Subject: Small robot car chassis, ready built

Hello,

We sell hobby electronics online, mostly to beginners and schools. We want our own two-wheel-drive robot car chassis, about 20,000 a year. It ships as a built rolling base. The buyer adds four AA cells (6 V), a controller, sensors and our motor driver, which gives 1.5 A for each motor.

It runs on indoor floors and up ramps of 1 in 10, with 0.4 kg placed behind the driven axle. Unloaded it should reach 0.6 m/s. Our lesson programs expect 200 rpm free and 0.078 N m stalled at each wheel. Children will hold the wheels for a few seconds.

Buyers must be able to fit their parts without drilling, and to read wheel travel in steps of 12 mm or less with slot-type light sensors. We change our boards about once a year, so the mounting pattern must be cheap to change.

We stock spare wheels and right-angle gearmotors in the common hobby size, and these must swap with yours. The shaft is 5.4 mm, 3.7 mm over two flats, and stands 9 mm out on both sides. The body is 18.8 mm wide and 22.5 mm high, with two M3 holes 17.5 mm apart, 20.5 mm from the shaft.

The chassis must fit a mailer of 160 x 150 x 75 mm inside, weigh under 250 g and survive a 1 m drop in it. Scratched surfaces come back to us. So do stripped gears, so the maker must produce the gearing and answer for it.

We can pay 9 dollars ex works. The maker is a small plastics workshop. Its mouldings stray by about 0.1 mm, and assembly is by hand without fixtures.

Wheels are yellow. Please add one red and one black sample wheel to the first chassis.

Regards

## Design

**What the wheels must deliver**

At the limits, 0.25 kg of chassis and 0.4 kg of load weigh 6.4 N. A 1 in 10 ramp takes 0.64 N, and rolling drag at an assumed 3% takes 0.19 N. That is 0.41 N at each tyre.

At 200 rpm, 0.6 m/s needs a tyre of at least 57.3 mm, and the mailer allows less than 75 mm. I choose 67 mm, which gives 0.70 m/s. The ramp then asks for 0.41 N x 33.5 mm = 0.014 N m per wheel.

**Two wheels and a caster**

Driving four wheels would replace the 33 g caster with two more gearmotors and wheels at about 60 g each. The chassis would grow from about 205 g to 290 g and miss the mass limit.

A plain skid is cheaper than a caster, but it would carry about 2 N of the load. At a friction of 0.3 it drags with 0.6 N, and the ramp then needs about 1.4 N. The motors can give 1.2 N steadily. So I buy a swivel caster with a 25 mm nylon wheel, rated for 10 kg. Of a load midway between axle and swivel it bears most when swung forward: 3.9 N x 29.5 / 45 = 2.6 N.

The caster's swivel lies 59 mm behind the axle, and its top plate, 38 mm wide, starts at 43 mm. Motors pointing backward would reach 53 mm behind the axle with only about 33 mm between them, so the caster would have to move back. That also fits the mailer. I point them forward because their weight then offsets the load behind the axle, and the deck can run on over them to 130 mm. The price is balance: I estimate the empty chassis' centre of mass at only about 6 mm behind the axle.

**A deck that can change every year**

A moulded deck would tie the mounting pattern to a tool. Laser-cut acrylic changes with a file. The sheet is 130 x 75 x 3 mm and keeps its masking paper until the buyer peels it, which keeps scratches off.

With 0.4 kg in the middle of the 79.5 mm between motor screws and caster, the bending moment is 3.9 x 79.5 / 4 = 78 N mm. The weakest section on that length, across the sensor windows, has (75 - 2 x 15.4) x 3² / 6 = 66 mm³. The stress is 1.2 MPa, before the notch effect of the corners.

The deck has two rows of three 5 mm holes at 15 mm pitch, two side slots of 35 x 5 mm, two corner holes, an arched slot in front and a 14 mm cable hole.

**Holding a gearmotor without brackets**

Bent metal brackets would need another supplier. Four tabs of 2.5 mm acrylic come off the same laser. They pass through the deck from above, and their 15 mm heads stop on it. Two M3 x 30 screws clamp each gearbox between its pair of tabs. Outside, the screw heads clear the rim by 1.2 mm.

The screws get 0.1 N m, or 0.1 / (0.2 x 0.003) = about 170 N each. Under a head at the slotted hole that is 170 / 12.8 = 13 MPa. Whether the acrylic bears it for good isn't shown; a creep test must settle the torque.

**Gearing of 48 to 1 in the spare's envelope**

A bought 130-size motor turns at 9,600 rpm at 6 V, so the reduction is 48. Its stall current is 1.5 A, which is exactly the driver's limit. For steady running I rate the wheel at 0.02 N m and 150 rpm. The current is then at most 0.5 A, and the 4 ohm winding takes up to 1 W.

The spare's form sets the motor at right angles to the shaft. A bevel pair would need its pinion set endwise, which is awkward with mouldings that stray by 0.1 mm. A crown gear lets a plain spur pinion sit a few tenths off along its shaft. I put it first, where the torque is smallest.

The stages are 32/10, 30/10, 25/15 and 30/10. All three spur pairs have 40 teeth of module 0.6, so one centre distance of 12 mm serves them. The crown and third gears run on one 2 mm steel pin. The second gear runs loose on the output shaft, which saves a second pin.

At 0.078 N m the last pair carries 78 N mm / 9 mm = 8.7 N over 2.4 mm of face. With a tooth form factor of 0.3, that is 8.7 / (2.4 x 0.6 x 0.3) = 20 MPa, against a yield strength of about 65 MPa for acetal; repeated stalls need a life test. Yet with 0.16 A idle at 1,005 rad/s this motor can stall the wheel at (6 - 0.16 x 4) / 1,005 x (1.5 - 0.16) x 48 = 0.34 N m before gear losses, or up to 88 MPa, which acetal doesn't bear. So it needs a winding of higher resistance, which keeps reversals on fresh cells under 1.5 A, and a slightly higher speed. Nylon alternates with acetal in the fast stages. The last pair is acetal on acetal, slow and greased.

**Bearings for the price**

With the full weight over the axle, each wheel carries 3.2 N, 28 mm outside the gearbox's middle. That puts 7.4 N on the outer bearing and 4.2 N on the inner one. At 0.078 N m, gear and tyre forces raise the inner one to about 15 N, or 15 / (5.4 x 2.3) = 1.2 MPa. I use greased plain bores in the ABS case to save the price of ball bearings. Their wear is unproven: a loaded run must come before release, with a grease that doesn't crack ABS. The longer bore, 4.1 mm, is next to the wheel.

**Moulds that serve both sides**

At 40,000 gearboxes a year, the cost of moulds is spread over many parts. Left and right gearmotors are identical and simply turned round, so each gear and case half needs one mould design. The rims are ABS, and one mould makes yellow, red and black. The tyres are pressed hollow in natural rubber and stretched into grooves, without glue. Crush ribs in the wheel and disc sockets are 0.1 mm tight on the shaft's flats and take up a smaller moulding error.

Making the gearmotor costs more than buying one. My estimate is 1.5 dollars against 0.8, motor included. The demand that the maker answers for the gears decides it.

**Reading the wheels**

A disc with 20 slots sits on each inner shaft end. A spare gearmotor with full-length flats has no shoulder to stop it, so the disc has a 1 mm end wall that stops on the shaft's tip. One pulse is 67 x 3.14 / 20 = 10.5 mm of travel. The disc dips 1.25 mm into a cross-shaped window in the deck, whose side arms take the buyer's sensor.

**Leads, assembly and service**

A red and a black lead run from each motor through the arched slot to a keyed two-pole plug. A cable tie round the deck's rim takes the pull off the solder joints. No lead crosses a moving joint.

The chassis is built, and drawn, on its back:

1. Pin, crown gear, second gear, third gear and output shaft go into the case base in that order. They are greased, and the lid is screwed on.
2. The motor, with its pinion pressed on, slides into the neck and a strap snaps over it. The disc is pushed on.
3. Tabs go through the deck and the gearmotors between them. The lower nut drops a corner into a relief in the deck, which keeps it from turning, so no fixture is needed.
4. Standoffs of 10 mm and the caster follow; they set the deck level.
5. The wheels are pushed on with the opposite shaft end supported through the disc's end wall. Then the leads are soldered and tied.

A gearmotor comes out after its wheel, two screws and two solder joints.

**Check against the brief**

- Load and ramp: met by calculation with the load's centre 10 to 45 mm behind the axle. The ramp needs 0.014 N m against 0.02 N m rated. With the load at the deck's rear end, the chassis can tip when it reverses and the caster swings forward. That stays open: the caster's screws need the deck there, so the client must agree to a marked limit for the load.
- Speed: not shown yet. 200 rpm would give 0.70 m/s and 172 rpm would be enough, but gear friction and the driver's voltage drop take their share. The new winding must leave 172 rpm after both.
- 200 rpm and 0.078 N m: both missed. 9,600 rpm / 48 gives 200 rpm before gear friction, so the speed falls just short. The present motor is too strong: if the gears lost half of its 0.34 N m, 0.17 N m would still reach the wheel. What the new winding leaves there depends on the gear losses, so its resistance and speed have to be worked out from losses measured on the first gearboxes.
- Driver current: missed. A stall at 6 V takes the whole 1.5 A. Fresh cells above 6 V, or a sudden reversal, go over it, which the new winding must end. Stall is for seconds only, and the chassis has no fuse. A jammed wheel can heat its motor until it burns a child, so each red lead needs a resettable fuse that touches the motor, whose heat must help to trip it, as the new winding draws less when stalled. Stall tests on fresh and worn cells must size it. The model that follows lacks this fuse and the new winding; both hold up its release.
- Travel steps: met, 10.5 mm. The fit of a particular sensor is to be tested.
- No drilling: met with ties, or with M3 screws and washers in the 5 mm holes and slots. The tab heads stand 4 mm above the deck. Between them and the caster screws 57 mm is flat, so longer boards need spacers.
- Yearly pattern change: met, only the cutting file changes.
- Spares: shaft and mounting sizes met. The disc sits in the same place on a spare gearmotor, whose shaft tip also stands 9 mm out. A spare wheel with a deep socket stops 9 - 7.5 = 1.5 mm short of the case, which keeps it from rubbing there, and it sits on 7.5 mm of flats against 6.9 mm for our own wheel. Its clearance from the screw heads is to be tested.
- Mailer: met, about 140 x 134 x 67 mm with the caster at its farthest.
- Mass: about 205 g by estimate, so met; to be weighed.
- 1 m drop: to be tested. The acrylic tabs and the notched deck edge are the likely first cracks.
- Scratches: masked deck; the rest is to be tested in the mailer.
- Gearing made by the maker: met. Stripped gears: missed with the present motor, as a held wheel can load the last teeth with up to 88 MPa; the new winding must end that too. Whether teeth strip when a child forces a wheel round is to be tested.
- Moulding accuracy: missed in the gearbox. Bores with 0.12 mm of play need 0.05 mm, and the teeth have only 0.06 mm of backlash, so those tools must be corrected after first shots. The push fits on the shaft lose their grip once shaft and socket together stray by 0.1 mm the wrong way, so they must be matched too.
- Hand assembly: to be tested. Pressing on the pinions and wheels takes the most force.
- Colours: met, with both samples, which don't fit in the mailer beside the chassis and need their own.
- Price: not costed; parts, tools and labour must be priced before any mould is ordered. Plain bearings, shared moulds and the laser-cut deck serve it; making the gearmotor works against it.

One more open point: hard braking can lift the caster, above all when empty. Batteries belong behind the axle, and programs should slow down gradually. The client has yet to say whether the lesson programs can; if not, the chassis needs more weight at the caster.

design.py (build123d, millimetres) builds the pieces and their assembly, and ends with product, the parts list, where each made piece names the folder of its shop programs. Part 1 of 2:

FILE: design.py
"""Mini two-wheel-drive robot chassis, lying on its back, with two sample wheels beside it."""

from math import acos, asin, atan2, cos, degrees, hypot, pi, radians, sin, sqrt, tan

from build123d import *


# Chassis frame: origin in the middle of the axle line, x across, y toward the motors, z away from the deck.
DRAFT = 0.6  # degrees, on moulded walls
PLAY = 0.2  # loose fits in mouldings
SLIP = 0.1  # locating fits in mouldings
PRESS = 0.2  # over knurls: twice what a moulding strays
SNUG = 0.04  # on the round faces that centre a push fit; half of it in hard plastics
CRUSH_RIB_D, CRUSH_RIB_PITCH, CRUSH = 0.8, 2, 0.1  # the ribs are so much tight over the shaft's flats
LEAD_IN = 0.3
ROOT_R = 0.35  # inside corners of mouldings
M3_HOLE = 3.4

# Deck
DECK_T = 3
DECK_L, DECK_W = 130, 75
DECK_FRONT = 53.5
DECK_END_R = 79
ARCH_RIM, ARCH_W = 3, 5
ARCH_ANGLE = 44  # the slot's ends lie under the motors
DECK_HOLE, DECK_HOLE_PITCH = 5, 15
HOLE_ROWS = (37.5, -35.5)
CABLE_HOLE, CABLE_HOLE_Y = 14, 18.5
SIDE_X = 32.5  # side slots and corner holes
SIDE_SLOT_L, SIDE_SLOT_Y = 35, -36
CORNER_HOLE_Y = -62.5
WINDOW_X = 9.5
WINDOW_BAR, WINDOW_ARM = (7.6, 20.6), (15.4, 7.2)
NUT_RELIEF = (2.8, 2.4)  # a corner of the lower motor nut dips in, and the two edges stop its flats

# Motor tab
TAB_W, TAB_T, TAB_END, TAB_R = 11, 2.5, 4.5, 2
TAB_HEAD = (15, 4)
TAB_SLOT_L = 4.2  # for the screw next to the deck; the far screw's round hole holds the gearbox down
TAB_PLAY = 0.3  # in the deck

# TT gearbox. Its frame: z along the output shaft toward the encoder disc, x toward the motor, the halves meet at z = 0.
GEARBOX_X = 26
CASE_W, CASE_H = 18.8, 22.5
CASE_NOSE, CASE_BACK, NOSE_R = 11, 26, 4.5
CASE_EDGE_R = 0.5
SEAM = 0.1  # each half's share of the seam line
NECK_END, NECK_FLAT = 37, 8.7
LUG_L, LUG_W, LUG_T, LUG_GAP, LUG_HOLE, LUG_R = 4, 5, 1.4, 0.2, 2.2, 1
HOOK_X, HOOK_L, HOOK_W, HOOK_H = 30.5, 3.2, 4, 2
HOOK_WINDOW = 2
MOUNT_X, MOUNT_PITCH, MOUNT_HOLE = 20.5, 17.5, 3.1  # TT gearmotor's M3 mounting holes
PIN_X = 12  # centre distance of all spur pairs
PEG_D, PEG_H = 4, 2  # on the lid; it houses the gear pin's loaded end
CASE_WALL = 1.2  # this and all that lies inside the case
ROOM_R = 10
ROOM_SIDE = [(17.9, ROOM_R), (17.9, 7.4), (21.3, 4.4), (21.3, 3.5), (24, 3.5)]  # round the screw bosses
DOWELS, DOWEL_D, DOWEL_H = ((-8.2, 8.3), (23.7, 9)), 1.5, 2.5  # a pair at each end
CASE_SCREW_AT, CASE_SCREW_D, CASE_SCREW_L, CASE_SCREW_HEAD = (23.1, 5.4), 1.7, 14, (3.2, 1.4)
CASE_PILOT, CASE_SCREW_HOLE, CASE_SCREW_SEAT = 1.2, 1.9, (3.5, 1.7)
PIN_D, PIN_L, PIN_TOP = 2, 18, 10.4  # pushed home in the base and shut in by the lid, without play in either socket
PIN_END_PLAY = 0.3
PIN_BOSS_D, SHAFT_BOSS_D, SHAFT_BOSS_Z = 4.4, 8.4, 5.3
SADDLE_BORE, SADDLE_X = 6, 1.5  # the saddle on the base's shaft boss is cut back here for the crown gear
STEADY_R, STEADY = 7.8, (1, 6)  # a rib behind the crown gear's rim, opposite the motor pinion
FLOOR_Z = CASE_W / 2 - CASE_WALL

# Gears, 32/10 x 30/10 x 25/15 x 30/10 = 48
MODULE, PRESSURE_ANGLE, BACKLASH = 0.6, radians(25), 0.06
ADDENDUM, WHEEL_ADDENDUM, TIP_CLEARANCE = 1, 1.15, 0.25  # in modules; the wheels' long teeth stay in mesh when the bores' play is taken up
PINION_MODULE, PINION_TEETH, CROWN_TEETH = 0.5, 10, 32
SMALL_TEETH, LARGE_TEETH, SHIFT = 10, 30, 0.15
SECOND_TEETH, THIRD_TEETH = 15, 25
BORE_PLAY = 0.12  # on the diameter, in each greased bore; the bores follow the draft of their journals
END_PLAY = 0.1  # at each end of the output shaft's stack, and behind the crown gear's rim
STACK_PLAY = 0.2  # between two gears, and between the third gear and the lid
GEAR_HUB_D = 4.2
CROWN_FACE = (7.5, 8.7)  # inner and outer radius of the face teeth
CROWN_TIP_Z, CROWN_ROOT_Z, CROWN_BACK_Z = -2, -3.2, -4.6
CROWN_Z = (-4.9, 1.7, 2.9)  # hub end, pinion end, collar end; the motor pinion's thrust keeps the hub on its boss
SECOND_Z = (-1.3, 1.2, 5.2)  # wheel from, wheel to, pinion end
THIRD_Z = (3.6, 4.9, 7.8)
OUTPUT_Z = (SECOND_Z[2] + STACK_PLAY, 7.9)
WEB_RECESS = (4.6, 6.6, 0.9)  # inner radius, outer radius, depth
GATES, GATE_RING_R, GATE_WELL = 3, 4.6, (2, 0.3)  # the gate pips lie in wells in the webs, clear of every thrust face
PINION_X, PINION_L = 18.4, 4.6
SHAFT_D, SHAFT_FLATS, SHAFT_OUT = 5.4, 3.7, 9  # TT gearmotor's double-D output shaft
WHEEL_FLAT_L, DISC_FLAT_L = 7.5, 4  # the encoder disc stops on the shaft's tip, just short of the shoulder behind its flats
SHAFT_CORE = (1.85, 17.5)  # cored from both ends
SHAFT_END = CASE_W / 2 + SHAFT_OUT
WHEEL_SHOULDER, DISC_SHOULDER = WHEEL_FLAT_L - SHAFT_END, SHAFT_END - DISC_FLAT_L

# Size 130 motor. Its frame: the shaft points to +z from the front face, the solder tabs lie on the +y flat.
MOTOR_X = 25.2
MOTOR_D, MOTOR_FLATS, CAN_L, MOTOR_L = 20.1, 15.1, 20, 25
MOTOR_BOSS, REAR_BOSS = (6.1, 1.6), (10, 2)
CAN_NOTCH, CAP_GROOVE = (4.2, 1.8), (2, 1.2)
CAN_R, CAP_R = 1, 2
CAN_LANCE = (2, 1.2)  # a window in each round side, whose tongue stops a magnet
CAN_T = 0.6  # this and all that lies inside the motor
CAP_SPIGOT, CAP_WALL = 1.5, 1.2
ROTOR_D, ROTOR_OUT, ROTOR_L = 2, 8, 36
KNURL_RIDGES, KNURL_Z = 10, (2.6, 6.4)  # the shaft is ordered knurled
BUSH_D, ROTOR_BORE = 4.9, 2.04
MAGNET_BORE, MAGNET_W, MAGNET_L, MAGNET_GAP = 13.1, 12.6, 12, 9
CLIP_WIRE, CLIP_Y = 0.6, -5.7
ARMATURE_D, ARMATURE_L, ARMATURE_Z = 12.5, 8, -9
POLE_SHOE, POLE_WEB, POLE_GAP, ARMATURE_HUB = 0.9, 1.8, 1.6, 4.2
COIL_SPAN, COIL_T = (2.2, 4.6), 1.5
COMMUTATOR_D, SEGMENT_T, SEGMENT_ARC, COMMUTATOR_Z = 3.4, 0.3, 105, (-17.5, -23.3)
COMMUTATOR_FLANGE = (6.4, 1)
WASHER = (3.6, 0.4)
BRUSH_T, BRUSH_W, BRUSH_Z = 0.2, 2, -22
TERMINAL_X = (4.5, 7.8)  # root, eyelet

# Motor strap
STRAP_T, STRAP_W, STRAP_R = 0.8, 9, 3
STRAP_START, STRAP_WINDOW_L, STRAP_RING = 28, 4.9, 12.6
STRAP_OVERRUN = 0.3  # each window passes its hook by so much, so that the bent leg drops in

# Wheel. Its frame: z along the axle toward the spokes, z = 0 in the middle of the tread.
WHEEL_X = 54
TYRE_D, TYRE_W = 67, 26
CROWN_DROP, SHOULDER_Z, SIDEWALL_R = 1.6, 10.5, 29
TREAD_PITCHES, TREAD_DEPTH = 25, 0.9
GROOVE_W, GROOVE_END_R = 2.4, 29.6
NOTCH_FLOOR, NOTCH_FLARE = 1.5, 40  # over the shoulders the grooves have sloping flanks: floor width, degrees
CHEVRON_Z, CHEVRON_RISE, SHOULDER_BLOCK_Z = (0.9, 6.1), 4, 7.8
TYRE_WALL = 1.8  # under the grooves
BEAD_Z, TYRE_STRETCH = 10.2, 0.03  # the beads are moulded so much smaller than their seats
RIM_D, RIM_W, RIM_LIP = 52, 25, 1
RIM_SEAT_R, RIM_BORE_R, RIM_MOUTH = 25, 23.8, 0.6
RIM_STEP, RIM_WELL_R = (24.4, 0.4), 23.2
RIM_RING = (25.2, 0.5, 0.15)  # a fine groove round the lip's face: radius, width, depth
RIM_BLEND = 0.4  # on the edges of spokes, dish and cap
LEDGE_R, LEDGE_Z, FACE_BACK_Z = 20.4, (8.6, 7.2), 6
SPOKES = 5
SPOKE_TIP, SPOKE_ROOT = (22.5, 5.8), (12, 9.8)  # radius, width
SPOKE_FLAT_R, SPOKE_DROP, WINDOW_CORNER_R = 13, 2, 4.4
SPOKE_WALL, FACE_WALL, SPOKE_POCKET = 1.1, 1.6, 22  # the flanks and dish, the face, and the reach of the pocket behind them
DIMPLE_R, DIMPLE_D, DIMPLE_DEPTH = 13.2, 1.6, 0.35
DISH_R, DISH_DEPTH = (9.2, 7.3), 5
CAP_BOSS_R, CAP_BOSS_H, CAP_BOSS_DOME = 4.6, 2.6, 0.6
DISH_RIB = (6.2, 1.4, 0.9, 0.6)  # radius, length, width, height
HUB_D, HUB_END_Z = 9.6, -16.5
HUB_CORE_D = 3.5
SOCKET_DEPTH = GEARBOX_X + SHAFT_END - WHEEL_X - HUB_END_Z
TREAD_TURNS = (3, 9)  # how each tyre sits on its rim
SAMPLE_WHEELS = ((-37, 110, -92), (33, 113, 2))  # x, y, turn
SAMPLE_LEAN = atan2(-HUB_END_Z - TYRE_W / 2, SIDEWALL_R - HUB_D / 2 + LEAD_IN)  # each lies on its hub and its tyre's side

# Encoder disc
DISC_D, DISC_T, DISC_HUB = 25, 2.6, (7.6, 0.7)
DISC_TIP, DISC_WALL = 0.5, 1  # the shaft's tip passes the disc's face by so much and meets an end wall
DISC_SLOTS, DISC_SLOT_R, DISC_SLOT = 20, 9.4, (3.6, 1.3)
DISC_L = DISC_T + DISC_HUB[1]

# Caster. Its frame: z from the mounting face toward the wheel, the wheel trails at -y.
CASTER_Y, CASTER_TURN = -59, -16
CASTER_HOLES, CASTER_HOLE = (30, 24), 3.6
CASTER_PLATE, CASTER_WAIST, CASTER_T = (38, 32), 32.8, 1
CASTER_CORNER_R = 4
CASTER_WHEEL_D, CASTER_WHEEL_W, TRAIL = 25, 13, 14
FORK_R, FORK_GAP, EAR_R = 14.8, 16.4, 4
SKIRT_Z, SKIRT_R, FORK_NECK = 8, 2.5, (11.5, 18)
AXLE_D, AXLE_HEAD, AXLE_HOLLOW = 4, (6.4, 1.3), (2.6, 3)  # its hollow end is rolled over
KINGPIN_D, KINGPIN_HEAD, KINGPIN_SEAT_Z = 5, (11.4, 1.3), 4.7
RETAINER_R = 10.3
CASTER_WHEEL_CROWN, CASTER_WHEEL_DISH = 1, (9.5, 0.8)  # each side is dished from this radius toward the hub
BALL_D = 2.5  # this and the two races
LOAD_RACE, LOAD_BALLS = (11.8, 2.6), 24  # radius and height of the balls' centres
KEEP_RACE, KEEP_BALLS = (8.2, 4.7), 18
BALL_BED = BALL_D / 2 + 0.02
GROOVE_FLAT, GROOVE_HALF, GROOVE_RISE = 0.55, 1.4, 0.5
PLATE_CONE = ((4.4, KINGPIN_SEAT_Z), (6.6, 1.8))
PLATE_RIDGE = ((13.7, 2.9), (14.2, 2.9), (15.6, CASTER_T), (15.9, CASTER_T))  # shuts the load race in

# Fasteners
STANDOFF_L, STANDOFF_STUD, STANDOFF_AF, STANDOFF_DEPTH = 10, 6, 4.7, 6
M3, M3_PITCH, M3_HEAD, NUT_AF, NUT_H = 3, 0.5, (5.6, 2.4), 5.5, 2.4  # ISO 7045 and ISO 4032
MOTOR_SCREW_L, DECK_SCREW_L = 30, 8

# Motor leads and their plugs
LEAD_D = 1
LEAD_OFFSET = 2.6  # the upper lead passes the lower solder tab
PLUG, PLUG_PITCH, PLUG_Y = (5.7, 7.5, 4.1), 2.5, 8  # JST XH, two poles
PLUG_KEY, PLUG_SOCKET, PLUG_FLANGE = 0.8, 0.9, 7.3
TIE_W, TIE_T, TIE_HEAD = 2.5, 1, (5, 4.7, 3.6)  # cable tie 2.5 x 100
TIE_ANGLE = 21  # along the arched slot, under the motor

ARCH_Y = DECK_FRONT - DECK_END_R  # the centre of the front edge
DECK_Z = -CASE_H / 2  # the face that the gearboxes lie on
DECK_BACK_Z = DECK_Z - DECK_T
CASTER_AXLE_Z = TYRE_D / 2 - DECK_Z - STANDOFF_L - CASTER_WHEEL_D / 2  # upright, the deck stands level

# In use the chassis is turned over and runs on its tyres and the caster.
# On its back it rests on its tyres and on the heads of the two rear deck screws.
REST_Y, REST_Z = CASTER_HOLES[1] / 2 - CASTER_Y + 0.3 * M3_HEAD[0], M3_HEAD[1] - DECK_BACK_Z
TILT = degrees(asin(TYRE_D / 2 / hypot(REST_Y, REST_Z)) - atan2(REST_Z, REST_Y))

UP = (Align.CENTER, Align.CENTER, Align.MIN)
DOWN = (Align.CENTER, Align.CENTER, Align.MAX)
SIDES = (-1, 1)
FLIP = Rot(180, 0, 0)


def lean(height):
    """What a drafted wall leans in over its height."""
    return height * tan(radians(DRAFT))


def polar(radius, angle):
    return radius * cos(angle), radius * sin(angle)


def both_sides(x, y, z=0):
    return [(x, side * y, z) for side in SIDES]


def flatted(diameter, flats, plane=Plane.XY):
    """A circle with two flats, which face y."""
    with BuildSketch(plane) as outline:
        Circle(diameter / 2)
        Rectangle(diameter + 1, flats, mode=Mode.INTERSECT)
    return outline.sketch


def core_pin(diameter, bottom, top, wide="top"):
    """A moulded hole: it has that diameter at one end and opens by the draft toward the wide one."""
    radii = (diameter / 2, diameter / 2 + lean(top - bottom))
    with BuildPart() as pin:
        with Locations((0, 0, bottom)):
            Cone(*(radii if wide == "top" else reversed(radii)), top - bottom, align=UP)
    return pin.part


def shaft_socket(z, depth):
    """The socket for the double-D shaft, from z upward: a slip fit in which four crush ribs grip the flats, and a narrow land on each round side centres."""
    with BuildPart() as socket:
        extrude(flatted(SHAFT_D + SLIP, SHAFT_FLATS + SLIP, Plane.XY.offset(z)), depth)
        with BuildSketch(Plane.XY.offset(z)):
            Rectangle(SHAFT_D + 1, CRUSH_RIB_D)
            Circle((SHAFT_D - SNUG / 2) / 2, mode=Mode.SUBTRACT)
            with GridLocations(CRUSH_RIB_PITCH, SHAFT_FLATS - CRUSH + CRUSH_RIB_D, 2, 2):
                Circle(CRUSH_RIB_D / 2)
        extrude(amount=depth, mode=Mode.SUBTRACT)
        extrude(flatted(SHAFT_D + LEAD_IN, SHAFT_FLATS + LEAD_IN, Plane.XY.offset(z)), 2 * LEAD_IN, taper=25)
    return socket.part


def journal_d(z):
    """The output shaft's diameter at z: it grows by the draft from each shoulder toward the gear."""
    return SHAFT_D + 2 * lean(z - WHEEL_SHOULDER if z < OUTPUT_Z[0] else DISC_SHOULDER - z)


def journal_bore(mouth, end):
    """A running bore for the output shaft between two heights, with a lead-in at its mouth."""
    throat = mouth + (LEAD_IN if end > mouth else -LEAD_IN) / 2
    radius = lambda z: (journal_d(z) + BORE_PLAY) / 2
    with BuildPart() as bore:
        with BuildSketch(Plane.XZ):
            Polygon((0, mouth), (radius(mouth) + LEAD_IN / 2, mouth), (radius(throat), throat), (radius(end), end), (0, end), align=None)
        revolve(axis=Axis.Z)
    return bore.part


def plain_bore(diameter, bottom, top):
    """A straight bore with a lead-in at its lower end."""
    with BuildPart() as bore:
        with BuildSketch(Plane.XZ):
            r = diameter / 2
            Polygon((0, bottom), (r + LEAD_IN, bottom), (r, bottom + LEAD_IN), (r, top), (0, top), align=None)
        revolve(axis=Axis.Z)
    return bore.part


# ---------------------------------------------------------------- deck and tabs


def make_deck():
    with BuildPart() as deck:
        with BuildSketch():
            with Locations((0, DECK_FRONT - DECK_L / 2)):
                Rectangle(DECK_W, DECK_L + 1)
            for centre in (ARCH_Y, DECK_FRONT - DECK_L + DECK_END_R):
                with Locations((0, centre)):
                    Circle(DECK_END_R, mode=Mode.INTERSECT)
            with BuildLine(mode=Mode.PRIVATE):
                arch = CenterArc((0, ARCH_Y), DECK_END_R - ARCH_RIM - ARCH_W / 2, 90 - ARCH_ANGLE / 2, ARCH_ANGLE)
            SlotArc(arch, ARCH_W, mode=Mode.SUBTRACT)
            with Locations(*[(0, y) for y in HOLE_ROWS]):
                with GridLocations(DECK_HOLE_PITCH, 0, 3, 1):
                    Circle(DECK_HOLE / 2, mode=Mode.SUBTRACT)
            with Locations((0, CABLE_HOLE_Y)):
                Circle(CABLE_HOLE / 2, mode=Mode.SUBTRACT)
            with Locations((0, CASTER_Y)):
                with GridLocations(*CASTER_HOLES, 2, 2):
                    Circle(M3_HOLE / 2, mode=Mode.SUBTRACT)
            for side in SIDES:
                with Locations((side * SIDE_X, SIDE_SLOT_Y)):
                    SlotOverall(SIDE_SLOT_L, DECK_HOLE, rotation=90, mode=Mode.SUBTRACT)
                with Locations((side * SIDE_X, CORNER_HOLE_Y)):
                    Circle(DECK_HOLE / 2, mode=Mode.SUBTRACT)
                with Locations((side * WINDOW_X, 0)):  # for the encoder disc and a slot sensor
                    Rectangle(*WINDOW_BAR, mode=Mode.SUBTRACT)
                    Rectangle(*WINDOW_ARM, mode=Mode.SUBTRACT)
                with Locations((side * GEARBOX_X, MOUNT_X)):  # a slot for the inner tab, an edge notch for the outer
                    with GridLocations(CASE_W + TAB_T, 0, 2, 1):
                        Rectangle(TAB_T + TAB_PLAY, TAB_W + TAB_PLAY, mode=Mode.SUBTRACT)
                with Locations((side * (GEARBOX_X - CASE_W / 2 - TAB_T - NUT_RELIEF[0] / 2), MOUNT_X)):
                    Rectangle(*NUT_RELIEF, mode=Mode.SUBTRACT)
        extrude(amount=DECK_T)
    return deck.part


def make_motor_tab():
    """The origin lies on the gearbox's middle line; the head bears on the deck's far face."""
    top = MOUNT_PITCH / 2 + TAB_END
    with BuildPart() as tab:
        with BuildSketch() as outline:
            with Locations((0, DECK_BACK_Z)):
                Rectangle(TAB_W, top - DECK_BACK_Z, align=(Align.CENTER, Align.MIN))
                Rectangle(*TAB_HEAD, align=(Align.CENTER, Align.MAX))
            corners = outline.vertices().group_by(Axis.Y)
            fillet(corners[0] + corners[-1], TAB_R)
            with Locations((0, MOUNT_PITCH / 2)):
                Circle(M3_HOLE / 2, mode=Mode.SUBTRACT)
            with Locations((0, -MOUNT_PITCH / 2)):
                SlotOverall(TAB_SLOT_L, M3_HOLE, rotation=90, mode=Mode.SUBTRACT)
        extrude(amount=TAB_T / 2, both=True)
    return tab.part


# ---------------------------------------------------------------- gearbox case


def gear_room():
    """The hollow of a case half that the gears turn in."""
    with BuildPart() as room:
        with BuildSketch():
            with BuildLine():
                Polyline((0, ROOM_R), *ROOM_SIDE, *[(x, -y) for x, y in reversed(ROOM_SIDE)], (0, -ROOM_R))
                ThreePointArc((0, -ROOM_R), (-ROOM_R, 0), (0, ROOM_R))
            make_face()
        extrude(amount=FLOOR_Z, dir=(0, 0, 1))
        draft(room.faces().filter_by(lambda face: abs(face.normal_at().Z) < 0.5), Plane.XY, DRAFT)
        fillet(room.edges().filter_by(lambda edge: edge.center().Z > 0.1 and (edge.center().Z > FLOOR_Z - 0.1 or edge.center().X > 1)), ROOT_R)
    return room.part


def motor_room(end=NECK_END + 1):
    """The hollow of a case half's neck, with the seat for the motor's front boss and a lead-in at its mouth."""
    flat = (MOTOR_FLATS + SLIP) / 2
    seat = MOTOR_X - lean(flat) / 2
    with BuildPart() as room:
        with BuildSketch():
            with Locations((seat, 0)):
                Rectangle(end - seat, CASE_H, align=(Align.MIN, Align.CENTER))
        extrude(amount=flat, taper=DRAFT)
        with BuildSketch(Plane.YZ):
            Circle((MOTOR_D + SLIP) / 2)
        extrude(amount=end, mode=Mode.INTERSECT)
        with BuildSketch(Plane.YZ.offset(seat + CASE_WALL)):
            Circle((MOTOR_BOSS[0] + SLIP) / 2)
        extrude(amount=-3 * CASE_WALL)
        extrude(flatted(MOTOR_D + 2 * LEAD_IN, MOTOR_FLATS + 2 * LEAD_IN, Plane.YZ.offset(NECK_END)), -3 * LEAD_IN, taper=25)
    return room.part


def case_half():
    """What base and lid share; both are built with the seam at z = 0 and the outer face on top."""
    with BuildPart() as neck:
        with BuildSketch():
            with Locations((CASE_BACK - 1, 0)):
                Rectangle(NECK_END - CASE_BACK + 1, CASE_H + 1, align=(Align.MIN, Align.CENTER))
        extrude(amount=NECK_FLAT, taper=DRAFT)
        with BuildSketch(Plane.YZ):
            Circle(CASE_H / 2 - SEAM)
        extrude(amount=NECK_END + 1, mode=Mode.INTERSECT)
    with BuildPart() as half:
        with BuildSketch() as outline:
            with Locations((-CASE_NOSE, 0)):
                Rectangle(CASE_NOSE + CASE_BACK, CASE_H, align=(Align.MIN, Align.CENTER))
            fillet(outline.vertices().group_by(Axis.X)[0], NOSE_R)
        extrude(amount=CASE_W / 2, taper=DRAFT)
        fillet(half.edges().group_by(Axis.Z)[-1], CASE_EDGE_R)
        chamfer(half.edges().group_by(Axis.Z)[0], SEAM)
        add(neck.part)
        with BuildSketch(Plane.XY.offset(LUG_GAP)) as lug:
            with Locations((-CASE_NOSE - LUG_L, 0)):
                Rectangle(LUG_L + CASE_WALL / 2, LUG_W, align=(Align.MIN, Align.CENTER))
            fillet(lug.vertices().group_by(Axis.X)[0], LUG_R)
            with Locations((-CASE_NOSE - LUG_L / 2, 0)):
                Circle(LUG_HOLE / 2, mode=Mode.SUBTRACT)
        extrude(amount=LUG_T)
        with BuildSketch(Plane.XZ):  # hook for the strap, with a ramp toward the motor
            with Locations((HOOK_X, NECK_FLAT)):
                Polygon((0, 0), (HOOK_L, 0), (HOOK_L / 3, HOOK_H), (LEAD_IN, HOOK_H), (0, HOOK_H - LEAD_IN), align=None)
        extrude(amount=HOOK_W / 2, both=True)
        with Locations((HOOK_X - HOOK_WINDOW / 2, 0, NECK_FLAT)):
            Box(HOOK_WINDOW, HOOK_W, 2 * CASE_WALL, align=DOWN, mode=Mode.SUBTRACT)
        add(gear_room(), mode=Mode.SUBTRACT)
        add(motor_room(), mode=Mode.SUBTRACT)
        with Locations(*both_sides(MOUNT_X, MOUNT_PITCH / 2)):
            add(core_pin(MOUNT_HOLE, 0, CASE_W / 2), mode=Mode.SUBTRACT)
    return half.part


def dowel_spots():
    return [spot for pair in DOWELS for spot in both_sides(*pair)]


def make_case_base():
    """The outer half, with the long bearing next to the wheel. It carries the gear pin, the crown gear's steady and a saddle that the second gear bears on."""
    pin_z, saddle_z, steady_z = -CROWN_Z[0], END_PLAY - SECOND_Z[0], END_PLAY - CROWN_BACK_Z
    with BuildPart() as base:
        add(case_half())
        for x, z, diameter in ((PIN_X, pin_z, PIN_BOSS_D), (0, SHAFT_BOSS_Z, SHAFT_BOSS_D)):
            with Locations((x, 0, z)):
                Cylinder(diameter / 2, FLOOR_Z - z, align=UP)
        with BuildSketch(Plane.XY.offset(SHAFT_BOSS_Z)):
            Circle(SHAFT_BOSS_D / 2)
            Circle(SADDLE_BORE / 2, mode=Mode.SUBTRACT)
            with Locations((SADDLE_X, 0)):
                Rectangle(SHAFT_BOSS_D, SHAFT_BOSS_D, align=(Align.MIN, Align.CENTER), mode=Mode.SUBTRACT)
        extrude(amount=saddle_z - SHAFT_BOSS_Z, taper=DRAFT)
        with BuildSketch(Plane.XY.offset(FLOOR_Z)):
            with Locations((PIN_X + STEADY_R, 0)):
                SlotOverall(STEADY[1], STEADY[0], rotation=90)
        extrude(amount=steady_z - FLOOR_Z, taper=DRAFT)
        with Locations(FLIP):
            add(journal_bore(-SHAFT_BOSS_Z, -CASE_W / 2), mode=Mode.SUBTRACT)
        with Locations((PIN_X, 0, 0)):
            add(plain_bore(PIN_D - SNUG / 2, pin_z, PIN_L - PIN_TOP), mode=Mode.SUBTRACT)
        with Locations(*both_sides(*CASE_SCREW_AT)):
            add(core_pin(CASE_PILOT, 0, FLOOR_Z, wide="bottom"), mode=Mode.SUBTRACT)
        with Locations(*dowel_spots()):
            Cylinder(DOWEL_D / 2, DOWEL_H, align=DOWN)
            add(core_pin(DOWEL_D + SLIP, 2 * CASE_WALL, CASE_W / 2), mode=Mode.SUBTRACT)
        chamfer(base.edges().group_by(Axis.Z)[0], LEAD_IN)
    return base.part


def make_case_lid():
    """The inner half, on the encoder disc's side. The gear pin's socket runs on into its peg."""
    pin_z, shaft_z = THIRD_Z[2] + STACK_PLAY, OUTPUT_Z[1] - WEB_RECESS[2] + END_PLAY
    with BuildPart() as lid:
        add(case_half())
        with Locations((PIN_X, 0, CASE_W / 2)):
            Cylinder(PEG_D / 2, PEG_H, align=UP)
        fillet(lid.edges().group_by(Axis.Z)[-1], CASE_EDGE_R)
        for x, z, diameter in ((PIN_X, pin_z, PIN_BOSS_D), (0, shaft_z, SHAFT_BOSS_D)):
            with Locations((x, 0, z)):
                Cylinder(diameter / 2, FLOOR_Z - z, align=UP)
        add(journal_bore(shaft_z, CASE_W / 2), mode=Mode.SUBTRACT)
        with Locations((PIN_X, 0, 0)):
            add(plain_bore(PIN_D, pin_z, PIN_TOP + PIN_END_PLAY), mode=Mode.SUBTRACT)
        with Locations(*both_sides(*CASE_SCREW_AT)):
            add(core_pin(CASE_SCREW_HOLE, 0, CASE_W / 2), mode=Mode.SUBTRACT)
            add(core_pin(CASE_SCREW_SEAT[0], CASE_W / 2 - CASE_SCREW_SEAT[1], CASE_W / 2), mode=Mode.SUBTRACT)
        with Locations(*dowel_spots()):
            add(core_pin(DOWEL_D + SLIP, 0, CASE_W / 2), mode=Mode.SUBTRACT)
    return lid.part


def strap_line(thickness):
    """The strap's inner (0) or outer line, in the gearbox's x and z; its legs open by the draft."""
    back = MOTOR_X + MOTOR_L + thickness
    mouth = NECK_FLAT + thickness + lean(NECK_END - STRAP_START)
    with BuildSketch(Plane.XZ) as line:
        Polygon((STRAP_START, -mouth), (back, lean(back - STRAP_START) - mouth), (back, mouth - lean(back - STRAP_START)), (STRAP_START, mouth), align=None)
        fillet(line.vertices().group_by(Axis.X)[-1], STRAP_R + thickness)
    return line.sketch


def make_motor_strap():
    with BuildPart() as strap:
        extrude(strap_line(STRAP_T), STRAP_W / 2, both=True)
        extrude(strap_line(0), STRAP_W, both=True, mode=Mode.SUBTRACT)
        with BuildSketch(Plane.YZ.offset(MOTOR_X + MOTOR_L)):
            Circle(STRAP_RING / 2)
            Rectangle(STRAP_RING, STRAP_W, mode=Mode.INTERSECT)
        extrude(amount=STRAP_T)
        with BuildSketch(Plane.YZ.offset(MOTOR_X + MOTOR_L)):
            Circle((REAR_BOSS[0] + PLAY) / 2)
        extrude(amount=STRAP_T, mode=Mode.SUBTRACT)
        with BuildSketch():
            with Locations((HOOK_X - STRAP_OVERRUN + STRAP_WINDOW_L / 2, 0)):
                RectangleRounded(STRAP_WINDOW_L, HOOK_W + 4 * PLAY, LEAD_IN)
        extrude(amount=CASE_W, both=True, mode=Mode.SUBTRACT)
    return strap.part


# ---------------------------------------------------------------- gears


def involute(angle):
    return tan(angle) - angle


def half_tooth(teeth, shift, radius, module=MODULE):
    """Half the angle that a tooth takes up at that radius."""
    base = module * teeth / 2 * cos(PRESSURE_ANGLE)
    thickness = module * (pi / 2 + 2 * shift * tan(PRESSURE_ANGLE)) - BACKLASH / 2
    return thickness / (module * teeth) + involute(PRESSURE_ANGLE) - involute(acos(min(base / radius, 1)))


def spur_outline(z, teeth, shift=0, phase=0, module=MODULE):
    """Involute teeth with round roots at height z; a tooth lies on +x, or with phase 0.5 a gap. Wheels are shifted in, their pinions out."""
    pitch = module * teeth / 2
    own, mate = (WHEEL_ADDENDUM if shift < 0 else ADDENDUM), (WHEEL_ADDENDUM if shift > 0 else ADDENDUM)
    low, tip = pitch + module * (shift - mate), pitch + module * (shift + own)
    foot = max(low, pitch * cos(PRESSURE_ANGLE))
    flank = [(r, half_tooth(teeth, shift, r, module)) for r in (foot, (foot + tip) / 2, tip)]
    step = 2 * pi / teeth
    rise = [polar(r, phase * step - half) for r, half in flank]
    fall = [polar(r, phase * step + half) for r, half in reversed(flank)]
    gap = [polar(r, phase * step + angle) for r, angle in ((low, flank[0][1]), (low - module * TIP_CLEARANCE, step / 2), (low, step - flank[0][1]))]
    with BuildLine() as tooth:
        ThreePointArc(*rise)
        Line(rise[-1], fall[0])
        ThreePointArc(*fall)
        ThreePointArc(*gap)
        if low < foot:
            Line(fall[-1], gap[0])
            Line(gap[-1], polar(foot, (phase + 1) * step - flank[0][1]))
    with BuildSketch(Plane.XY.offset(z)) as outline:
        make_face([edge.rotate(Axis.Z, k * 360 / teeth) for k in range(teeth) for edge in tooth.edges()])
    return outline.sketch


def face_tooth_section(radius):
    """A crown tooth at that radius: the rack that the motor pinion rolls on there."""
    rolling = radius * PINION_TEETH / CROWN_TEETH
    angle = acos(PINION_MODULE * PINION_TEETH / 2 * cos(PRESSURE_ANGLE) / rolling)
    half = rolling * (pi / PINION_TEETH - half_tooth(PINION_TEETH, 0, rolling, PINION_MODULE)) - BACKLASH / 2
    root = half - (CROWN_ROOT_Z + rolling) * tan(angle)
    tip = half - (CROWN_TIP_Z + rolling) * tan(max(angle, PRESSURE_ANGLE))
    with BuildSketch(Plane.YZ.offset(radius)) as section:
        Polygon((-root, CROWN_ROOT_Z), (root, CROWN_ROOT_Z), (tip, CROWN_TIP_Z), (-tip, CROWN_TIP_Z), align=None)
    return section.sketch


def gate_wells(z):
    """Wells for a ring of pin gates, in a web's underside at z."""
    with BuildPart() as wells:
        with Locations((0, 0, z)):
            with PolarLocations(GATE_RING_R, GATES):
                Cone(GATE_WELL[0] / 2, GATE_WELL[0] / 2 - GATE_WELL[1], GATE_WELL[1], align=UP)
    return wells.part


def make_motor_pinion():
    with BuildPart() as pinion:
        extrude(spur_outline(0, PINION_TEETH, module=PINION_MODULE), PINION_L, dir=(0, 0, 1))
        add(plain_bore(ROTOR_D - SNUG / 2, 0, PINION_L), mode=Mode.SUBTRACT)
    return pinion.part


def make_crown_gear():
    hub_end, pinion_end, collar_end = CROWN_Z
    with BuildPart() as tooth:
        loft([face_tooth_section(radius) for radius in CROWN_FACE], ruled=True)
    with BuildPart() as gear:
        with Locations((0, 0, CROWN_BACK_Z)):
            Cylinder(CROWN_FACE[1] + END_PLAY, CROWN_ROOT_Z - CROWN_BACK_Z, align=UP)
        with PolarLocations(0, CROWN_TEETH, start_angle=180 / CROWN_TEETH):
            add(tooth.part)
        extrude(spur_outline(CROWN_ROOT_Z, SMALL_TEETH, SHIFT, 0.5), pinion_end - CROWN_ROOT_Z, dir=(0, 0, 1))
        with Locations((0, 0, hub_end)):
            Cylinder(GEAR_HUB_D / 2, collar_end - hub_end, align=UP)
        add(gate_wells(CROWN_BACK_Z), mode=Mode.SUBTRACT)
        add(plain_bore(PIN_D + BORE_PLAY, hub_end, collar_end), mode=Mode.SUBTRACT)
    return gear.part


def make_second_gear():
    bottom, middle, top = SECOND_Z
    with BuildPart() as gear:
        extrude(spur_outline(bottom, LARGE_TEETH, -SHIFT), middle - bottom, dir=(0, 0, 1))
        extrude(spur_outline(middle, SECOND_TEETH, SHIFT), top - middle, dir=(0, 0, 1))
        with BuildSketch(Plane.XY.offset(bottom)):  # the gate pips lie in this recess, outside the saddle
            Circle(WEB_RECESS[1])
            Circle(WEB_RECESS[0], mode=Mode.SUBTRACT)
        extrude(amount=WEB_RECESS[2], mode=Mode.SUBTRACT)
        add(journal_bore(top, bottom), mode=Mode.SUBTRACT)
    return gear.part


def make_third_gear():
    bottom, middle, top = THIRD_Z
    hub_end = CROWN_Z[2] + STACK_PLAY
    with BuildPart() as gear:
        extrude(spur_outline(bottom, THIRD_TEETH, -SHIFT), middle - bottom, dir=(0, 0, 1))
        extrude(spur_outline(middle, SMALL_TEETH, SHIFT, 0.5), top - middle, dir=(0, 0, 1))
        with Locations((0, 0, hub_end)):
            Cylinder(GEAR_HUB_D / 2, bottom - hub_end, align=UP)
        add(gate_wells(bottom), mode=Mode.SUBTRACT)
        add(plain_bore(PIN_D + BORE_PLAY, hub_end, top), mode=Mode.SUBTRACT)
    return gear.part


def make_output_shaft():
    bottom, top = OUTPUT_Z
    with BuildPart() as shaft:
        for shoulder, length in ((WHEEL_SHOULDER, -WHEEL_FLAT_L), (DISC_SHOULDER, DISC_FLAT_L)):
            extrude(flatted(SHAFT_D, SHAFT_FLATS, Plane.XY.offset(shoulder)), length)
        ends = shaft.edges().group_by(Axis.Z)
        chamfer(ends[0] + ends[-1], LEAD_IN)
        extrude(spur_outline(bottom, LARGE_TEETH, -SHIFT), top - bottom, dir=(0, 0, 1))
        with Locations((0, 0, top)):  # takes the lid's bearing boss
            Cylinder(WEB_RECESS[1], WEB_RECESS[2], align=DOWN, mode=Mode.SUBTRACT)
        add(core_pin(SHAFT_D, WHEEL_SHOULDER, bottom))
        add(core_pin(SHAFT_D, bottom, DISC_SHOULDER, wide="bottom"))
        with Locations(Location(), FLIP):
            add(core_pin(SHAFT_CORE[0], SHAFT_END - SHAFT_CORE[1], SHAFT_END), mode=Mode.SUBTRACT)
    return shaft.part


# ---------------------------------------------------------------- wheel and encoder disc


def tread_radius(z):
    return TYRE_D / 2 - CROWN_DROP * (z / SHOULDER_Z) ** 2


def tyre_section():
    """A hollow shell with three grooves round it, as moulded: its beads are stretched into the grooves behind the rim's lips."""
    half, lip_z, bore = TYRE_W / 2, RIM_W / 2 - RIM_LIP, RIM_SEAT_R * (1 - TYRE_STRETCH)
    near, far = CHEVRON_Z
    foot = (RIM_D - SNUG) / 2
    top = lambda z: (tread_radius(z), z)
    floor = lambda z: (tread_radius(z) - TREAD_DEPTH, z)
    lining = lambda z: (tread_radius(z) - TREAD_DEPTH - TYRE_WALL, z)
    with BuildSketch(Plane.XZ) as section:
        with BuildLine():
            Polyline((floor(near)[0], 0), floor(near), top(near))
            ThreePointArc(top(near), top((near + far) / 2), top(far))
            Polyline(top(far), floor(far), floor(SHOULDER_BLOCK_Z), top(SHOULDER_BLOCK_Z))
            shoulder = ThreePointArc(top(SHOULDER_BLOCK_Z), top((SHOULDER_BLOCK_Z + SHOULDER_Z) / 2), top(SHOULDER_Z))
            TangentArc(top(SHOULDER_Z), (SIDEWALL_R, half), tangent=shoulder % 1)
            Polyline((SIDEWALL_R, half), (foot, RIM_W / 2), (foot, lip_z), (bore, lip_z), (bore, BEAD_Z), (SIDEWALL_R - 1, BEAD_Z))
            inside = TangentArc(lining(0), lining(BEAD_Z - TYRE_WALL), tangent=(0, 1))
            TangentArc(lining(BEAD_Z - TYRE_WALL), (SIDEWALL_R - 1, BEAD_Z), tangent=inside % 1)
            mirror(about=Plane.XZ)
        make_face()
    return section.sketch


def cross_grooves():
    """One pitch of the tread's cross grooves: a chevron in the middle, a flared notch over each shoulder."""
    depth = TREAD_DEPTH - 2 * END_PLAY
    near, far = CHEVRON_Z[0] - LEAD_IN, CHEVRON_Z[1] + LEAD_IN
    with BuildPart() as grooves:
        for y, z in ((CHEVRON_RISE / 2, near), (-CHEVRON_RISE / 2, far)):
            with BuildSketch(Plane.XY.offset(z)):
                with Locations((tread_radius(z) - depth, y)):
                    Rectangle(2 * TREAD_DEPTH, GROOVE_W, align=(Align.MIN, Align.CENTER))
        loft(ruled=True)
        middle = Plane.XZ.rotated((0, 0, -degrees(CHEVRON_RISE / TYRE_D)))
        floor = [*[(tread_radius(z) - depth, z) for z in (SHOULDER_BLOCK_Z - LEAD_IN, SHOULDER_Z)], (GROOVE_END_R, TYRE_W / 2 + LEAD_IN)]
        rise = 2 * TREAD_DEPTH
        brim = NOTCH_FLOOR / 2 + rise * tan(radians(NOTCH_FLARE))
        for r, z in floor:
            with BuildSketch(Plane(middle.from_local_coords((r, z)), x_dir=middle.x_dir, z_dir=(0, 0, 1))):
                Polygon((0, -NOTCH_FLOOR / 2), (rise, -brim), (rise, brim), (0, NOTCH_FLOOR / 2), align=None)
        loft(ruled=True)
        mirror(about=Plane.XY)
    return grooves.part


def make_tyre():
    grooves = cross_grooves()
    with BuildPart() as tyre:
        revolve(tyre_section(), Axis.Z)
        with PolarLocations(0, TREAD_PITCHES, start_angle=180 / TREAD_PITCHES):
            add(grooves, mode=Mode.SUBTRACT)
    return tyre.part


def spoke_half_width(radius, inset):
    (tip_r, tip_w), (root_r, root_w) = SPOKE_TIP, SPOKE_ROOT
    return (root_w + (tip_w - root_w) * (radius - root_r) / (tip_r - root_r)) / 2 - inset


def spoke_star(reach, inset=0):
    """The five spokes, which narrow outward and meet in round corners."""
    step = 2 * pi / SPOKES
    slope = spoke_half_width(0, inset) - spoke_half_width(1, inset)
    crotch = spoke_half_width(0, inset) / (sin(step / 2) + slope * cos(step / 2))
    tip, spread = hypot(reach, spoke_half_width(reach, inset)), atan2(spoke_half_width(reach, inset), reach)
    with BuildSketch(Plane.XY.offset(FACE_BACK_Z)) as star:
        Polygon(*[point for k in range(SPOKES) for point in (polar(tip, k * step - spread), polar(tip, k * step + spread), polar(crotch, (k + 0.5) * step))], align=None)
        fillet(star.vertices().filter_by(lambda v: hypot(v.X, v.Y) < crotch + 1), WINDOW_CORNER_R + inset)
    return star.sketch


def make_rim():
    half, lip_r, lip_z = RIM_W / 2, RIM_D / 2, RIM_W / 2 - RIM_LIP
    dish_z, rib_z = half - DISH_DEPTH, BEAD_Z - END_PLAY
    with BuildPart() as spokes:
        extrude(spoke_star(RIM_STEP[0]), half, taper=2 * DRAFT)
        with BuildSketch(Plane.XZ) as face:  # their crowned face, with the dish and the cap in its middle
            with BuildLine():
                cap = (CAP_BOSS_R - LEAD_IN, dish_z + CAP_BOSS_H)
                tip = (SPOKE_TIP[0], half - SPOKE_DROP)
                TangentArc((0, cap[1] + CAP_BOSS_DOME), cap, tangent=(1, 0))
                Polyline(cap, (CAP_BOSS_R, dish_z), (DISH_R[1], dish_z), (DISH_R[0], half), (SPOKE_FLAT_R, half))
                TangentArc((SPOKE_FLAT_R, half), tip, tangent=(1, 0))
                Polyline(tip, (RIM_BORE_R, LEDGE_Z[0]), (RIM_BORE_R, FACE_BACK_Z), (0, FACE_BACK_Z), (0, cap[1] + CAP_BOSS_DOME))
            make_face()
            fillet(face.vertices().filter_by(lambda v: 0 < v.X < SPOKE_FLAT_R - 1), RIM_BLEND)
        revolve(axis=Axis.Z, mode=Mode.INTERSECT)
        flanks = spokes.faces().filter_by(lambda f: 0 < f.normal_at().Z < 0.1 and hypot(f.center().X, f.center().Y) > DISH_R[0])
        fillet([edge for flank in flanks for edge in flank.edges() if edge.bounding_box().min.Z > tip[1] - SLIP], RIM_BLEND)
    with BuildPart() as pocket:  # hollows the spokes from behind, round the dish
        extrude(spoke_star(SPOKE_POCKET, SPOKE_WALL), half - FACE_BACK_Z, taper=2 * DRAFT)
        with BuildSketch(Plane.XZ):
            with BuildLine():
                roof = half - FACE_WALL
                TangentArc((SPOKE_FLAT_R, roof), (tip[0], tip[1] - FACE_WALL), tangent=(1, 0))
                Polyline((tip[0], tip[1] - FACE_WALL), (tip[0], FACE_BACK_Z), (DISH_R[1] + SPOKE_WALL, FACE_BACK_Z), (DISH_R[0] + SPOKE_WALL, roof), (SPOKE_FLAT_R, roof))
            make_face()
        revolve(axis=Axis.Z, mode=Mode.INTERSECT)
    with BuildPart() as rim:
        with BuildSketch(Plane.XZ):  # barrel: a lip and a rib make the groove for each bead
            groove = [(lip_r, half), (lip_r, lip_z), (RIM_SEAT_R, lip_z), (RIM_SEAT_R, rib_z), (lip_r, rib_z), (lip_r, rib_z - RIM_LIP), (RIM_SEAT_R, rib_z - RIM_LIP)]
            Polygon(
                *[(r, -z) for r, z in groove], *reversed(groove),
                (RIM_STEP[0], half), (RIM_STEP[0] - LEAD_IN, half - RIM_STEP[1]), (RIM_WELL_R + LEAD_IN, half - RIM_STEP[1]), (RIM_WELL_R, LEDGE_Z[0]),
                (LEDGE_R, LEDGE_Z[1]), (LEDGE_R, FACE_BACK_Z), (RIM_BORE_R - lean(half + FACE_BACK_Z), FACE_BACK_Z), (RIM_BORE_R, RIM_MOUTH - half), (RIM_BORE_R + RIM_MOUTH, -half),
                align=None,
            )
            with Locations((RIM_RING[0], half)):
                Polygon((-RIM_RING[1] / 2, 0), (0, -RIM_RING[2]), (RIM_RING[1] / 2, 0), align=None, mode=Mode.SUBTRACT)
        revolve(axis=Axis.Z)
        add(spokes.part)
        add(pocket.part, mode=Mode.SUBTRACT)
        with Locations((0, 0, half)):
            with PolarLocations(DIMPLE_R, SPOKES):
                Cone(DIMPLE_D / 4, DIMPLE_D / 2, DIMPLE_DEPTH, align=DOWN, mode=Mode.SUBTRACT)
        with Locations((0, 0, dish_z)):
            with PolarLocations(DISH_RIB[0], 4):
                Box(*DISH_RIB[1:], align=UP)
        with Locations((0, 0, HUB_END_Z)):
            Cone(HUB_D / 2, HUB_D / 2 + lean(FACE_BACK_Z - HUB_END_Z), FACE_BACK_Z - HUB_END_Z, align=UP)
        chamfer(rim.edges().group_by(Axis.Z)[0], LEAD_IN)
        fillet(rim.edges().filter_by(GeomType.CIRCLE).filter_by_position(Axis.Z, FACE_BACK_Z - SLIP, FACE_BACK_Z + SLIP).sort_by(SortBy.RADIUS).filter_by(lambda edge: edge.is_closed)[0], 2 * ROOT_R)
        add(shaft_socket(HUB_END_Z, SOCKET_DEPTH), mode=Mode.SUBTRACT)
        with BuildSketch(Plane.XY.offset(HUB_END_Z + SOCKET_DEPTH)):
            Circle(HUB_CORE_D / 2)
        extrude(amount=dish_z + CAP_BOSS_H / 2 - HUB_END_Z - SOCKET_DEPTH, taper=DRAFT, mode=Mode.SUBTRACT)
    return rim.part


def make_encoder_disc():
    with BuildPart() as disc:
        with BuildSketch():
            Circle(DISC_D / 2)
            with PolarLocations(DISC_SLOT_R, DISC_SLOTS):
                RectangleRounded(*DISC_SLOT, LEAD_IN, mode=Mode.SUBTRACT)
        extrude(amount=DISC_T)
        with Locations((0, 0, DISC_L)):
            Cylinder(DISC_HUB[0] / 2, DISC_L + DISC_TIP + DISC_WALL, align=DOWN)
        with Locations(Pos(0, 0, DISC_L) * FLIP):  # open toward the gearbox only
            add(shaft_socket(0, DISC_L + DISC_TIP), mode=Mode.SUBTRACT)
    return disc.part


# ---------------------------------------------------------------- motor, bought whole


def make_motor_can():
    with BuildPart() as can:
        extrude(flatted(MOTOR_D, MOTOR_FLATS), -CAN_L)
        fillet(can.edges().group_by(Axis.Z)[-1], CAN_R)
        Cylinder(MOTOR_BOSS[0] / 2, MOTOR_BOSS[1], align=UP)
        extrude(flatted(MOTOR_D - 2 * CAN_T, MOTOR_FLATS - 2 * CAN_T, Plane.XY.offset(-CAN_T)), -CAN_L, mode=Mode.SUBTRACT)
        Cylinder(BUSH_D / 2, CAN_L, mode=Mode.SUBTRACT)
        with Locations(*[(side * (MOTOR_D / 2 - CAN_T), 0, ARMATURE_Z + MAGNET_L / 2) for side in SIDES]):
            Box(2 * CAN_T - PLAY, CAN_LANCE[0], CAN_T, align=UP)
        with Locations(*[(side * MOTOR_D / 2, 0, ARMATURE_Z + MAGNET_L / 2 + CAN_T) for side in SIDES]):
            Box(4 * CAN_T, *CAN_LANCE, align=UP, mode=Mode.SUBTRACT)
        with Locations((0, 0, -CAN_L)):  # notches that key the end cap
            Box(MOTOR_D + 1, *CAN_NOTCH, align=UP, mode=Mode.SUBTRACT)
        with BuildSketch(Plane.XZ):  # a tongue in each notch, crimped into the cap's groove
            with Locations((MOTOR_D / 2 - SLIP, CAN_NOTCH[1] - CAN_L)):
                Polygon((0, 0), (-CAN_T, 0), (-CAN_T, -CAN_T), (SLIP - CAP_GROOVE[1], -CAN_T), (SLIP - CAP_GROOVE[1], -2 * CAN_T), (0, -2 * CAN_T), align=None)
            mirror(about=Plane.YZ)
        extrude(amount=CAP_GROOVE[0] / 2 - SLIP, both=True)
    return can.part


def make_motor_bush():
    with BuildPart() as bush:
        with BuildSketch(Plane.XY.offset(-CAN_T)):
            Circle(BUSH_D / 2)
            Circle(ROTOR_BORE / 2, mode=Mode.SUBTRACT)
        extrude(amount=CAN_T + MOTOR_BOSS[1])
    return bush.part


def make_motor_magnet():
    with BuildPart() as magnet:
        with BuildSketch(Plane.XY.offset(ARMATURE_Z)):
            Circle(MOTOR_D / 2 - CAN_T)
            Circle(MAGNET_BORE / 2, mode=Mode.SUBTRACT)
            with Locations((MAGNET_GAP / 2, 0)):
                Rectangle(MOTOR_D, MAGNET_W, align=(Align.MIN, Align.CENTER), mode=Mode.INTERSECT)
        extrude(amount=MAGNET_L / 2, both=True)
    return magnet.part


def make_magnet_clip():
    """A hairpin of wire that spreads the two magnets."""
    x, front, back = (MAGNET_GAP - CLIP_WIRE) / 2, ARMATURE_Z + MAGNET_L / 2, ARMATURE_Z - MAGNET_L / 2 - 2
    with BuildPart() as clip:
        with BuildLine():
            FilletPolyline((-x, CLIP_Y, front), (-x, CLIP_Y, back), (x, CLIP_Y, back), (x, CLIP_Y, front), radius=2)
        with BuildSketch(Plane.XY.offset(front)):
            with Locations((-x, CLIP_Y)):
                Circle(CLIP_WIRE / 2)
        sweep()
    return clip.part


def brush_outline():
    """A leaf on the commutator that runs out through the cap and ends as a solder tab."""
    seat, flat, root = COMMUTATOR_D / 2, MOTOR_FLATS / 2, TERMINAL_X[0]
    inside = [(seat, -seat), (seat, seat), (root, flat - 2 * CAP_WALL), (root, flat + BRUSH_T), (TERMINAL_X[1] + BRUSH_W / 2, flat + BRUSH_T)]
    with BuildSketch() as outline:
        Polygon(*[(x + BRUSH_T * (k < 4), y - BRUSH_T * (k > 2)) for k, (x, y) in enumerate(inside)], *reversed(inside), align=None)
    return outline.sketch


def make_motor_brush():
    with BuildPart() as brush:
        extrude(brush_outline(), BRUSH_W / 2, both=True)
        with Locations((TERMINAL_X[1], MOTOR_FLATS / 2, 0)):
            Cylinder(LEAD_D / 2, 1, rotation=(90, 0, 0), mode=Mode.SUBTRACT)
    return brush.part


def make_motor_end_cap():
    can, brush = make_motor_can(), make_motor_brush()
    with BuildPart() as cap:
        extrude(flatted(MOTOR_D, MOTOR_FLATS, Plane.XY.offset(-MOTOR_L)), MOTOR_L - CAN_L)
        fillet(cap.edges().group_by(Axis.Z)[0], CAP_R)
        extrude(flatted(MOTOR_D - 2 * CAN_T, MOTOR_FLATS - 2 * CAN_T, Plane.XY.offset(-CAN_L)), CAP_SPIGOT)
        with BuildSketch(Plane.XY.offset(-CAN_L)):
            Circle(MOTOR_D / 2)
            Rectangle(MOTOR_D + 1, CAN_NOTCH[0], mode=Mode.INTERSECT)
        extrude(amount=CAN_NOTCH[1])
        with Locations((0, 0, -MOTOR_L)):
            Cylinder(REAR_BOSS[0] / 2, REAR_BOSS[1], align=DOWN)
        inset = 2 * (CAN_T + CAP_WALL)
        extrude(flatted(MOTOR_D - inset, MOTOR_FLATS - inset, Plane.XY.offset(CAP_WALL - MOTOR_L)), MOTOR_L, mode=Mode.SUBTRACT)
        with Locations(*[(side * MOTOR_D / 2, 0, CAN_NOTCH[1] - CAN_T - CAN_L) for side in SIDES]):  # crimp grooves
            Box(2 * CAP_GROOVE[1], CAP_GROOVE[0], MOTOR_L, align=DOWN, mode=Mode.SUBTRACT)
        Cylinder(ROTOR_BORE / 2, 2 * ROTOR_L, mode=Mode.SUBTRACT)
        add(can, mode=Mode.SUBTRACT)
        with Locations(*[Pos(0, 0, BRUSH_Z) * Rot(0, turn, 0) for turn in (0, 180)]):
            add(brush, mode=Mode.SUBTRACT)
    return cap.part

def make_motor_shaft():
    with BuildPart() as shaft:
        with Locations((0, 0, ROTOR_OUT)):
            Cylinder(ROTOR_D / 2, ROTOR_L, align=DOWN)
        chamfer(shaft.edges().filter_by(GeomType.CIRCLE), PLAY)
        with BuildSketch(Plane.XY.offset(KNURL_Z[0])):  # a straight knurl, which bites into the pinion
            with PolarLocations((ROTOR_D - PRESS) / 2, KNURL_RIDGES):
                RegularPolygon(PRESS, 4)
        extrude(amount=KNURL_Z[1] - KNURL_Z[0])
    return shaft.part


def make_motor_armature():
    with BuildPart() as armature:
        with BuildSketch(Plane.XY.offset(ARMATURE_Z)):
            Circle(ARMATURE_D / 2)
            Circle(ARMATURE_D / 2 - POLE_SHOE, mode=Mode.SUBTRACT)
            with PolarLocations(ARMATURE_D / 2, 3, start_angle=60):
                Rectangle(4 * POLE_SHOE, POLE_GAP, mode=Mode.SUBTRACT)
            with PolarLocations(0, 3):
                Rectangle((ARMATURE_D - POLE_SHOE) / 2, POLE_WEB, align=(Align.MIN, Align.CENTER))
            Circle(ARMATURE_HUB / 2)
            Circle(ROTOR_D / 2, mode=Mode.SUBTRACT)
        extrude(amount=ARMATURE_L / 2, both=True)
    return armature.part


def make_motor_coil():
    with BuildPart() as coil:
        with BuildSketch(Plane.YZ.offset(COIL_SPAN[0])):
            with Locations((0, ARMATURE_Z)):
                RectangleRounded(POLE_WEB + 2 * COIL_T, ARMATURE_L + 2 * COIL_T, COIL_T)
                Rectangle(POLE_WEB, ARMATURE_L, mode=Mode.SUBTRACT)
        extrude(amount=COIL_SPAN[1] - COIL_SPAN[0])
    return coil.part


def make_commutator_hub():
    front, back = COMMUTATOR_Z
    with BuildPart() as hub:
        with Locations((0, 0, back)):
            Cylinder(COMMUTATOR_D / 2 - SEGMENT_T, ARMATURE_Z - ARMATURE_L / 2 - back, align=UP)
        with Locations((0, 0, front)):
            Cylinder(COMMUTATOR_FLANGE[0] / 2, COMMUTATOR_FLANGE[1], align=UP)
        Cylinder(ROTOR_D / 2, 2 * ROTOR_L, mode=Mode.SUBTRACT)
    return hub.part


def make_commutator_segment():
    front, back = COMMUTATOR_Z
    inner, outer, riser = COMMUTATOR_D / 2 - SEGMENT_T, COMMUTATOR_D / 2, COMMUTATOR_FLANGE[0] / 2
    with BuildPart() as segment:
        with BuildSketch(Plane.XZ):
            Polygon((inner, back), (outer, back), (outer, front - SEGMENT_T), (riser, front - SEGMENT_T), (riser, front), (inner, front), align=None)
        revolve(axis=Axis.Z, revolution_arc=SEGMENT_ARC)
    return segment.part


def make_thrust_washer():
    with BuildPart() as washer:
        with BuildSketch():
            Circle(WASHER[0] / 2)
            Circle(ROTOR_D / 2, mode=Mode.SUBTRACT)
        extrude(amount=WASHER[1])
    return washer.part


# ---------------------------------------------------------------- caster, bought whole


def pressed_section(face, thickness):
    """Sheet pressed to the line face (radius, height), with its metal above (+) or below (-) it."""
    with BuildSketch(Plane.XZ) as section:
        with BuildLine():
            other = [(r, z + thickness) for r, z in face]
            FilletPolyline(*face, radius=CASTER_T / 2)
            FilletPolyline(*other, radius=CASTER_T / 2)
            Line(face[0], other[0])
            Line(face[-1], other[-1])
        make_face()
    return section.sketch


def race(centre, side):
    """The line of a ball groove, below (-1) or above (+1) the balls."""
    radius, bed = centre[0], centre[1] + side * BALL_BED
    lip = bed - side * GROOVE_RISE
    return [(radius - GROOVE_HALF, lip), (radius - GROOVE_FLAT, bed), (radius + GROOVE_FLAT, bed), (radius + GROOVE_HALF, lip)]


def make_caster_plate():
    length, width = CASTER_PLATE
    face = [(KINGPIN_D / 2, KINGPIN_SEAT_Z), *PLATE_CONE, *race(LOAD_RACE, -1)[:-1], *PLATE_RIDGE]
    with BuildPart() as plate:
        with BuildSketch() as outline:
            with BuildLine():
                corner = length / 2 + CASTER_CORNER_R / 2
                for side in SIDES:
                    ThreePointArc((side * corner, -width / 2), (side * CASTER_WAIST / 2, 0), (side * corner, width / 2))
                    Line((-corner, side * width / 2), (corner, side * width / 2))
            make_face()
            fillet(outline.vertices(), CASTER_CORNER_R)
            Circle(face[-1][0], mode=Mode.SUBTRACT)
            with GridLocations(*CASTER_HOLES, 2, 2):
                Circle(CASTER_HOLE / 2, mode=Mode.SUBTRACT)
        extrude(amount=CASTER_T, dir=(0, 0, 1))
        revolve(pressed_section(face, -CASTER_T), Axis.Z)
    return plate.part
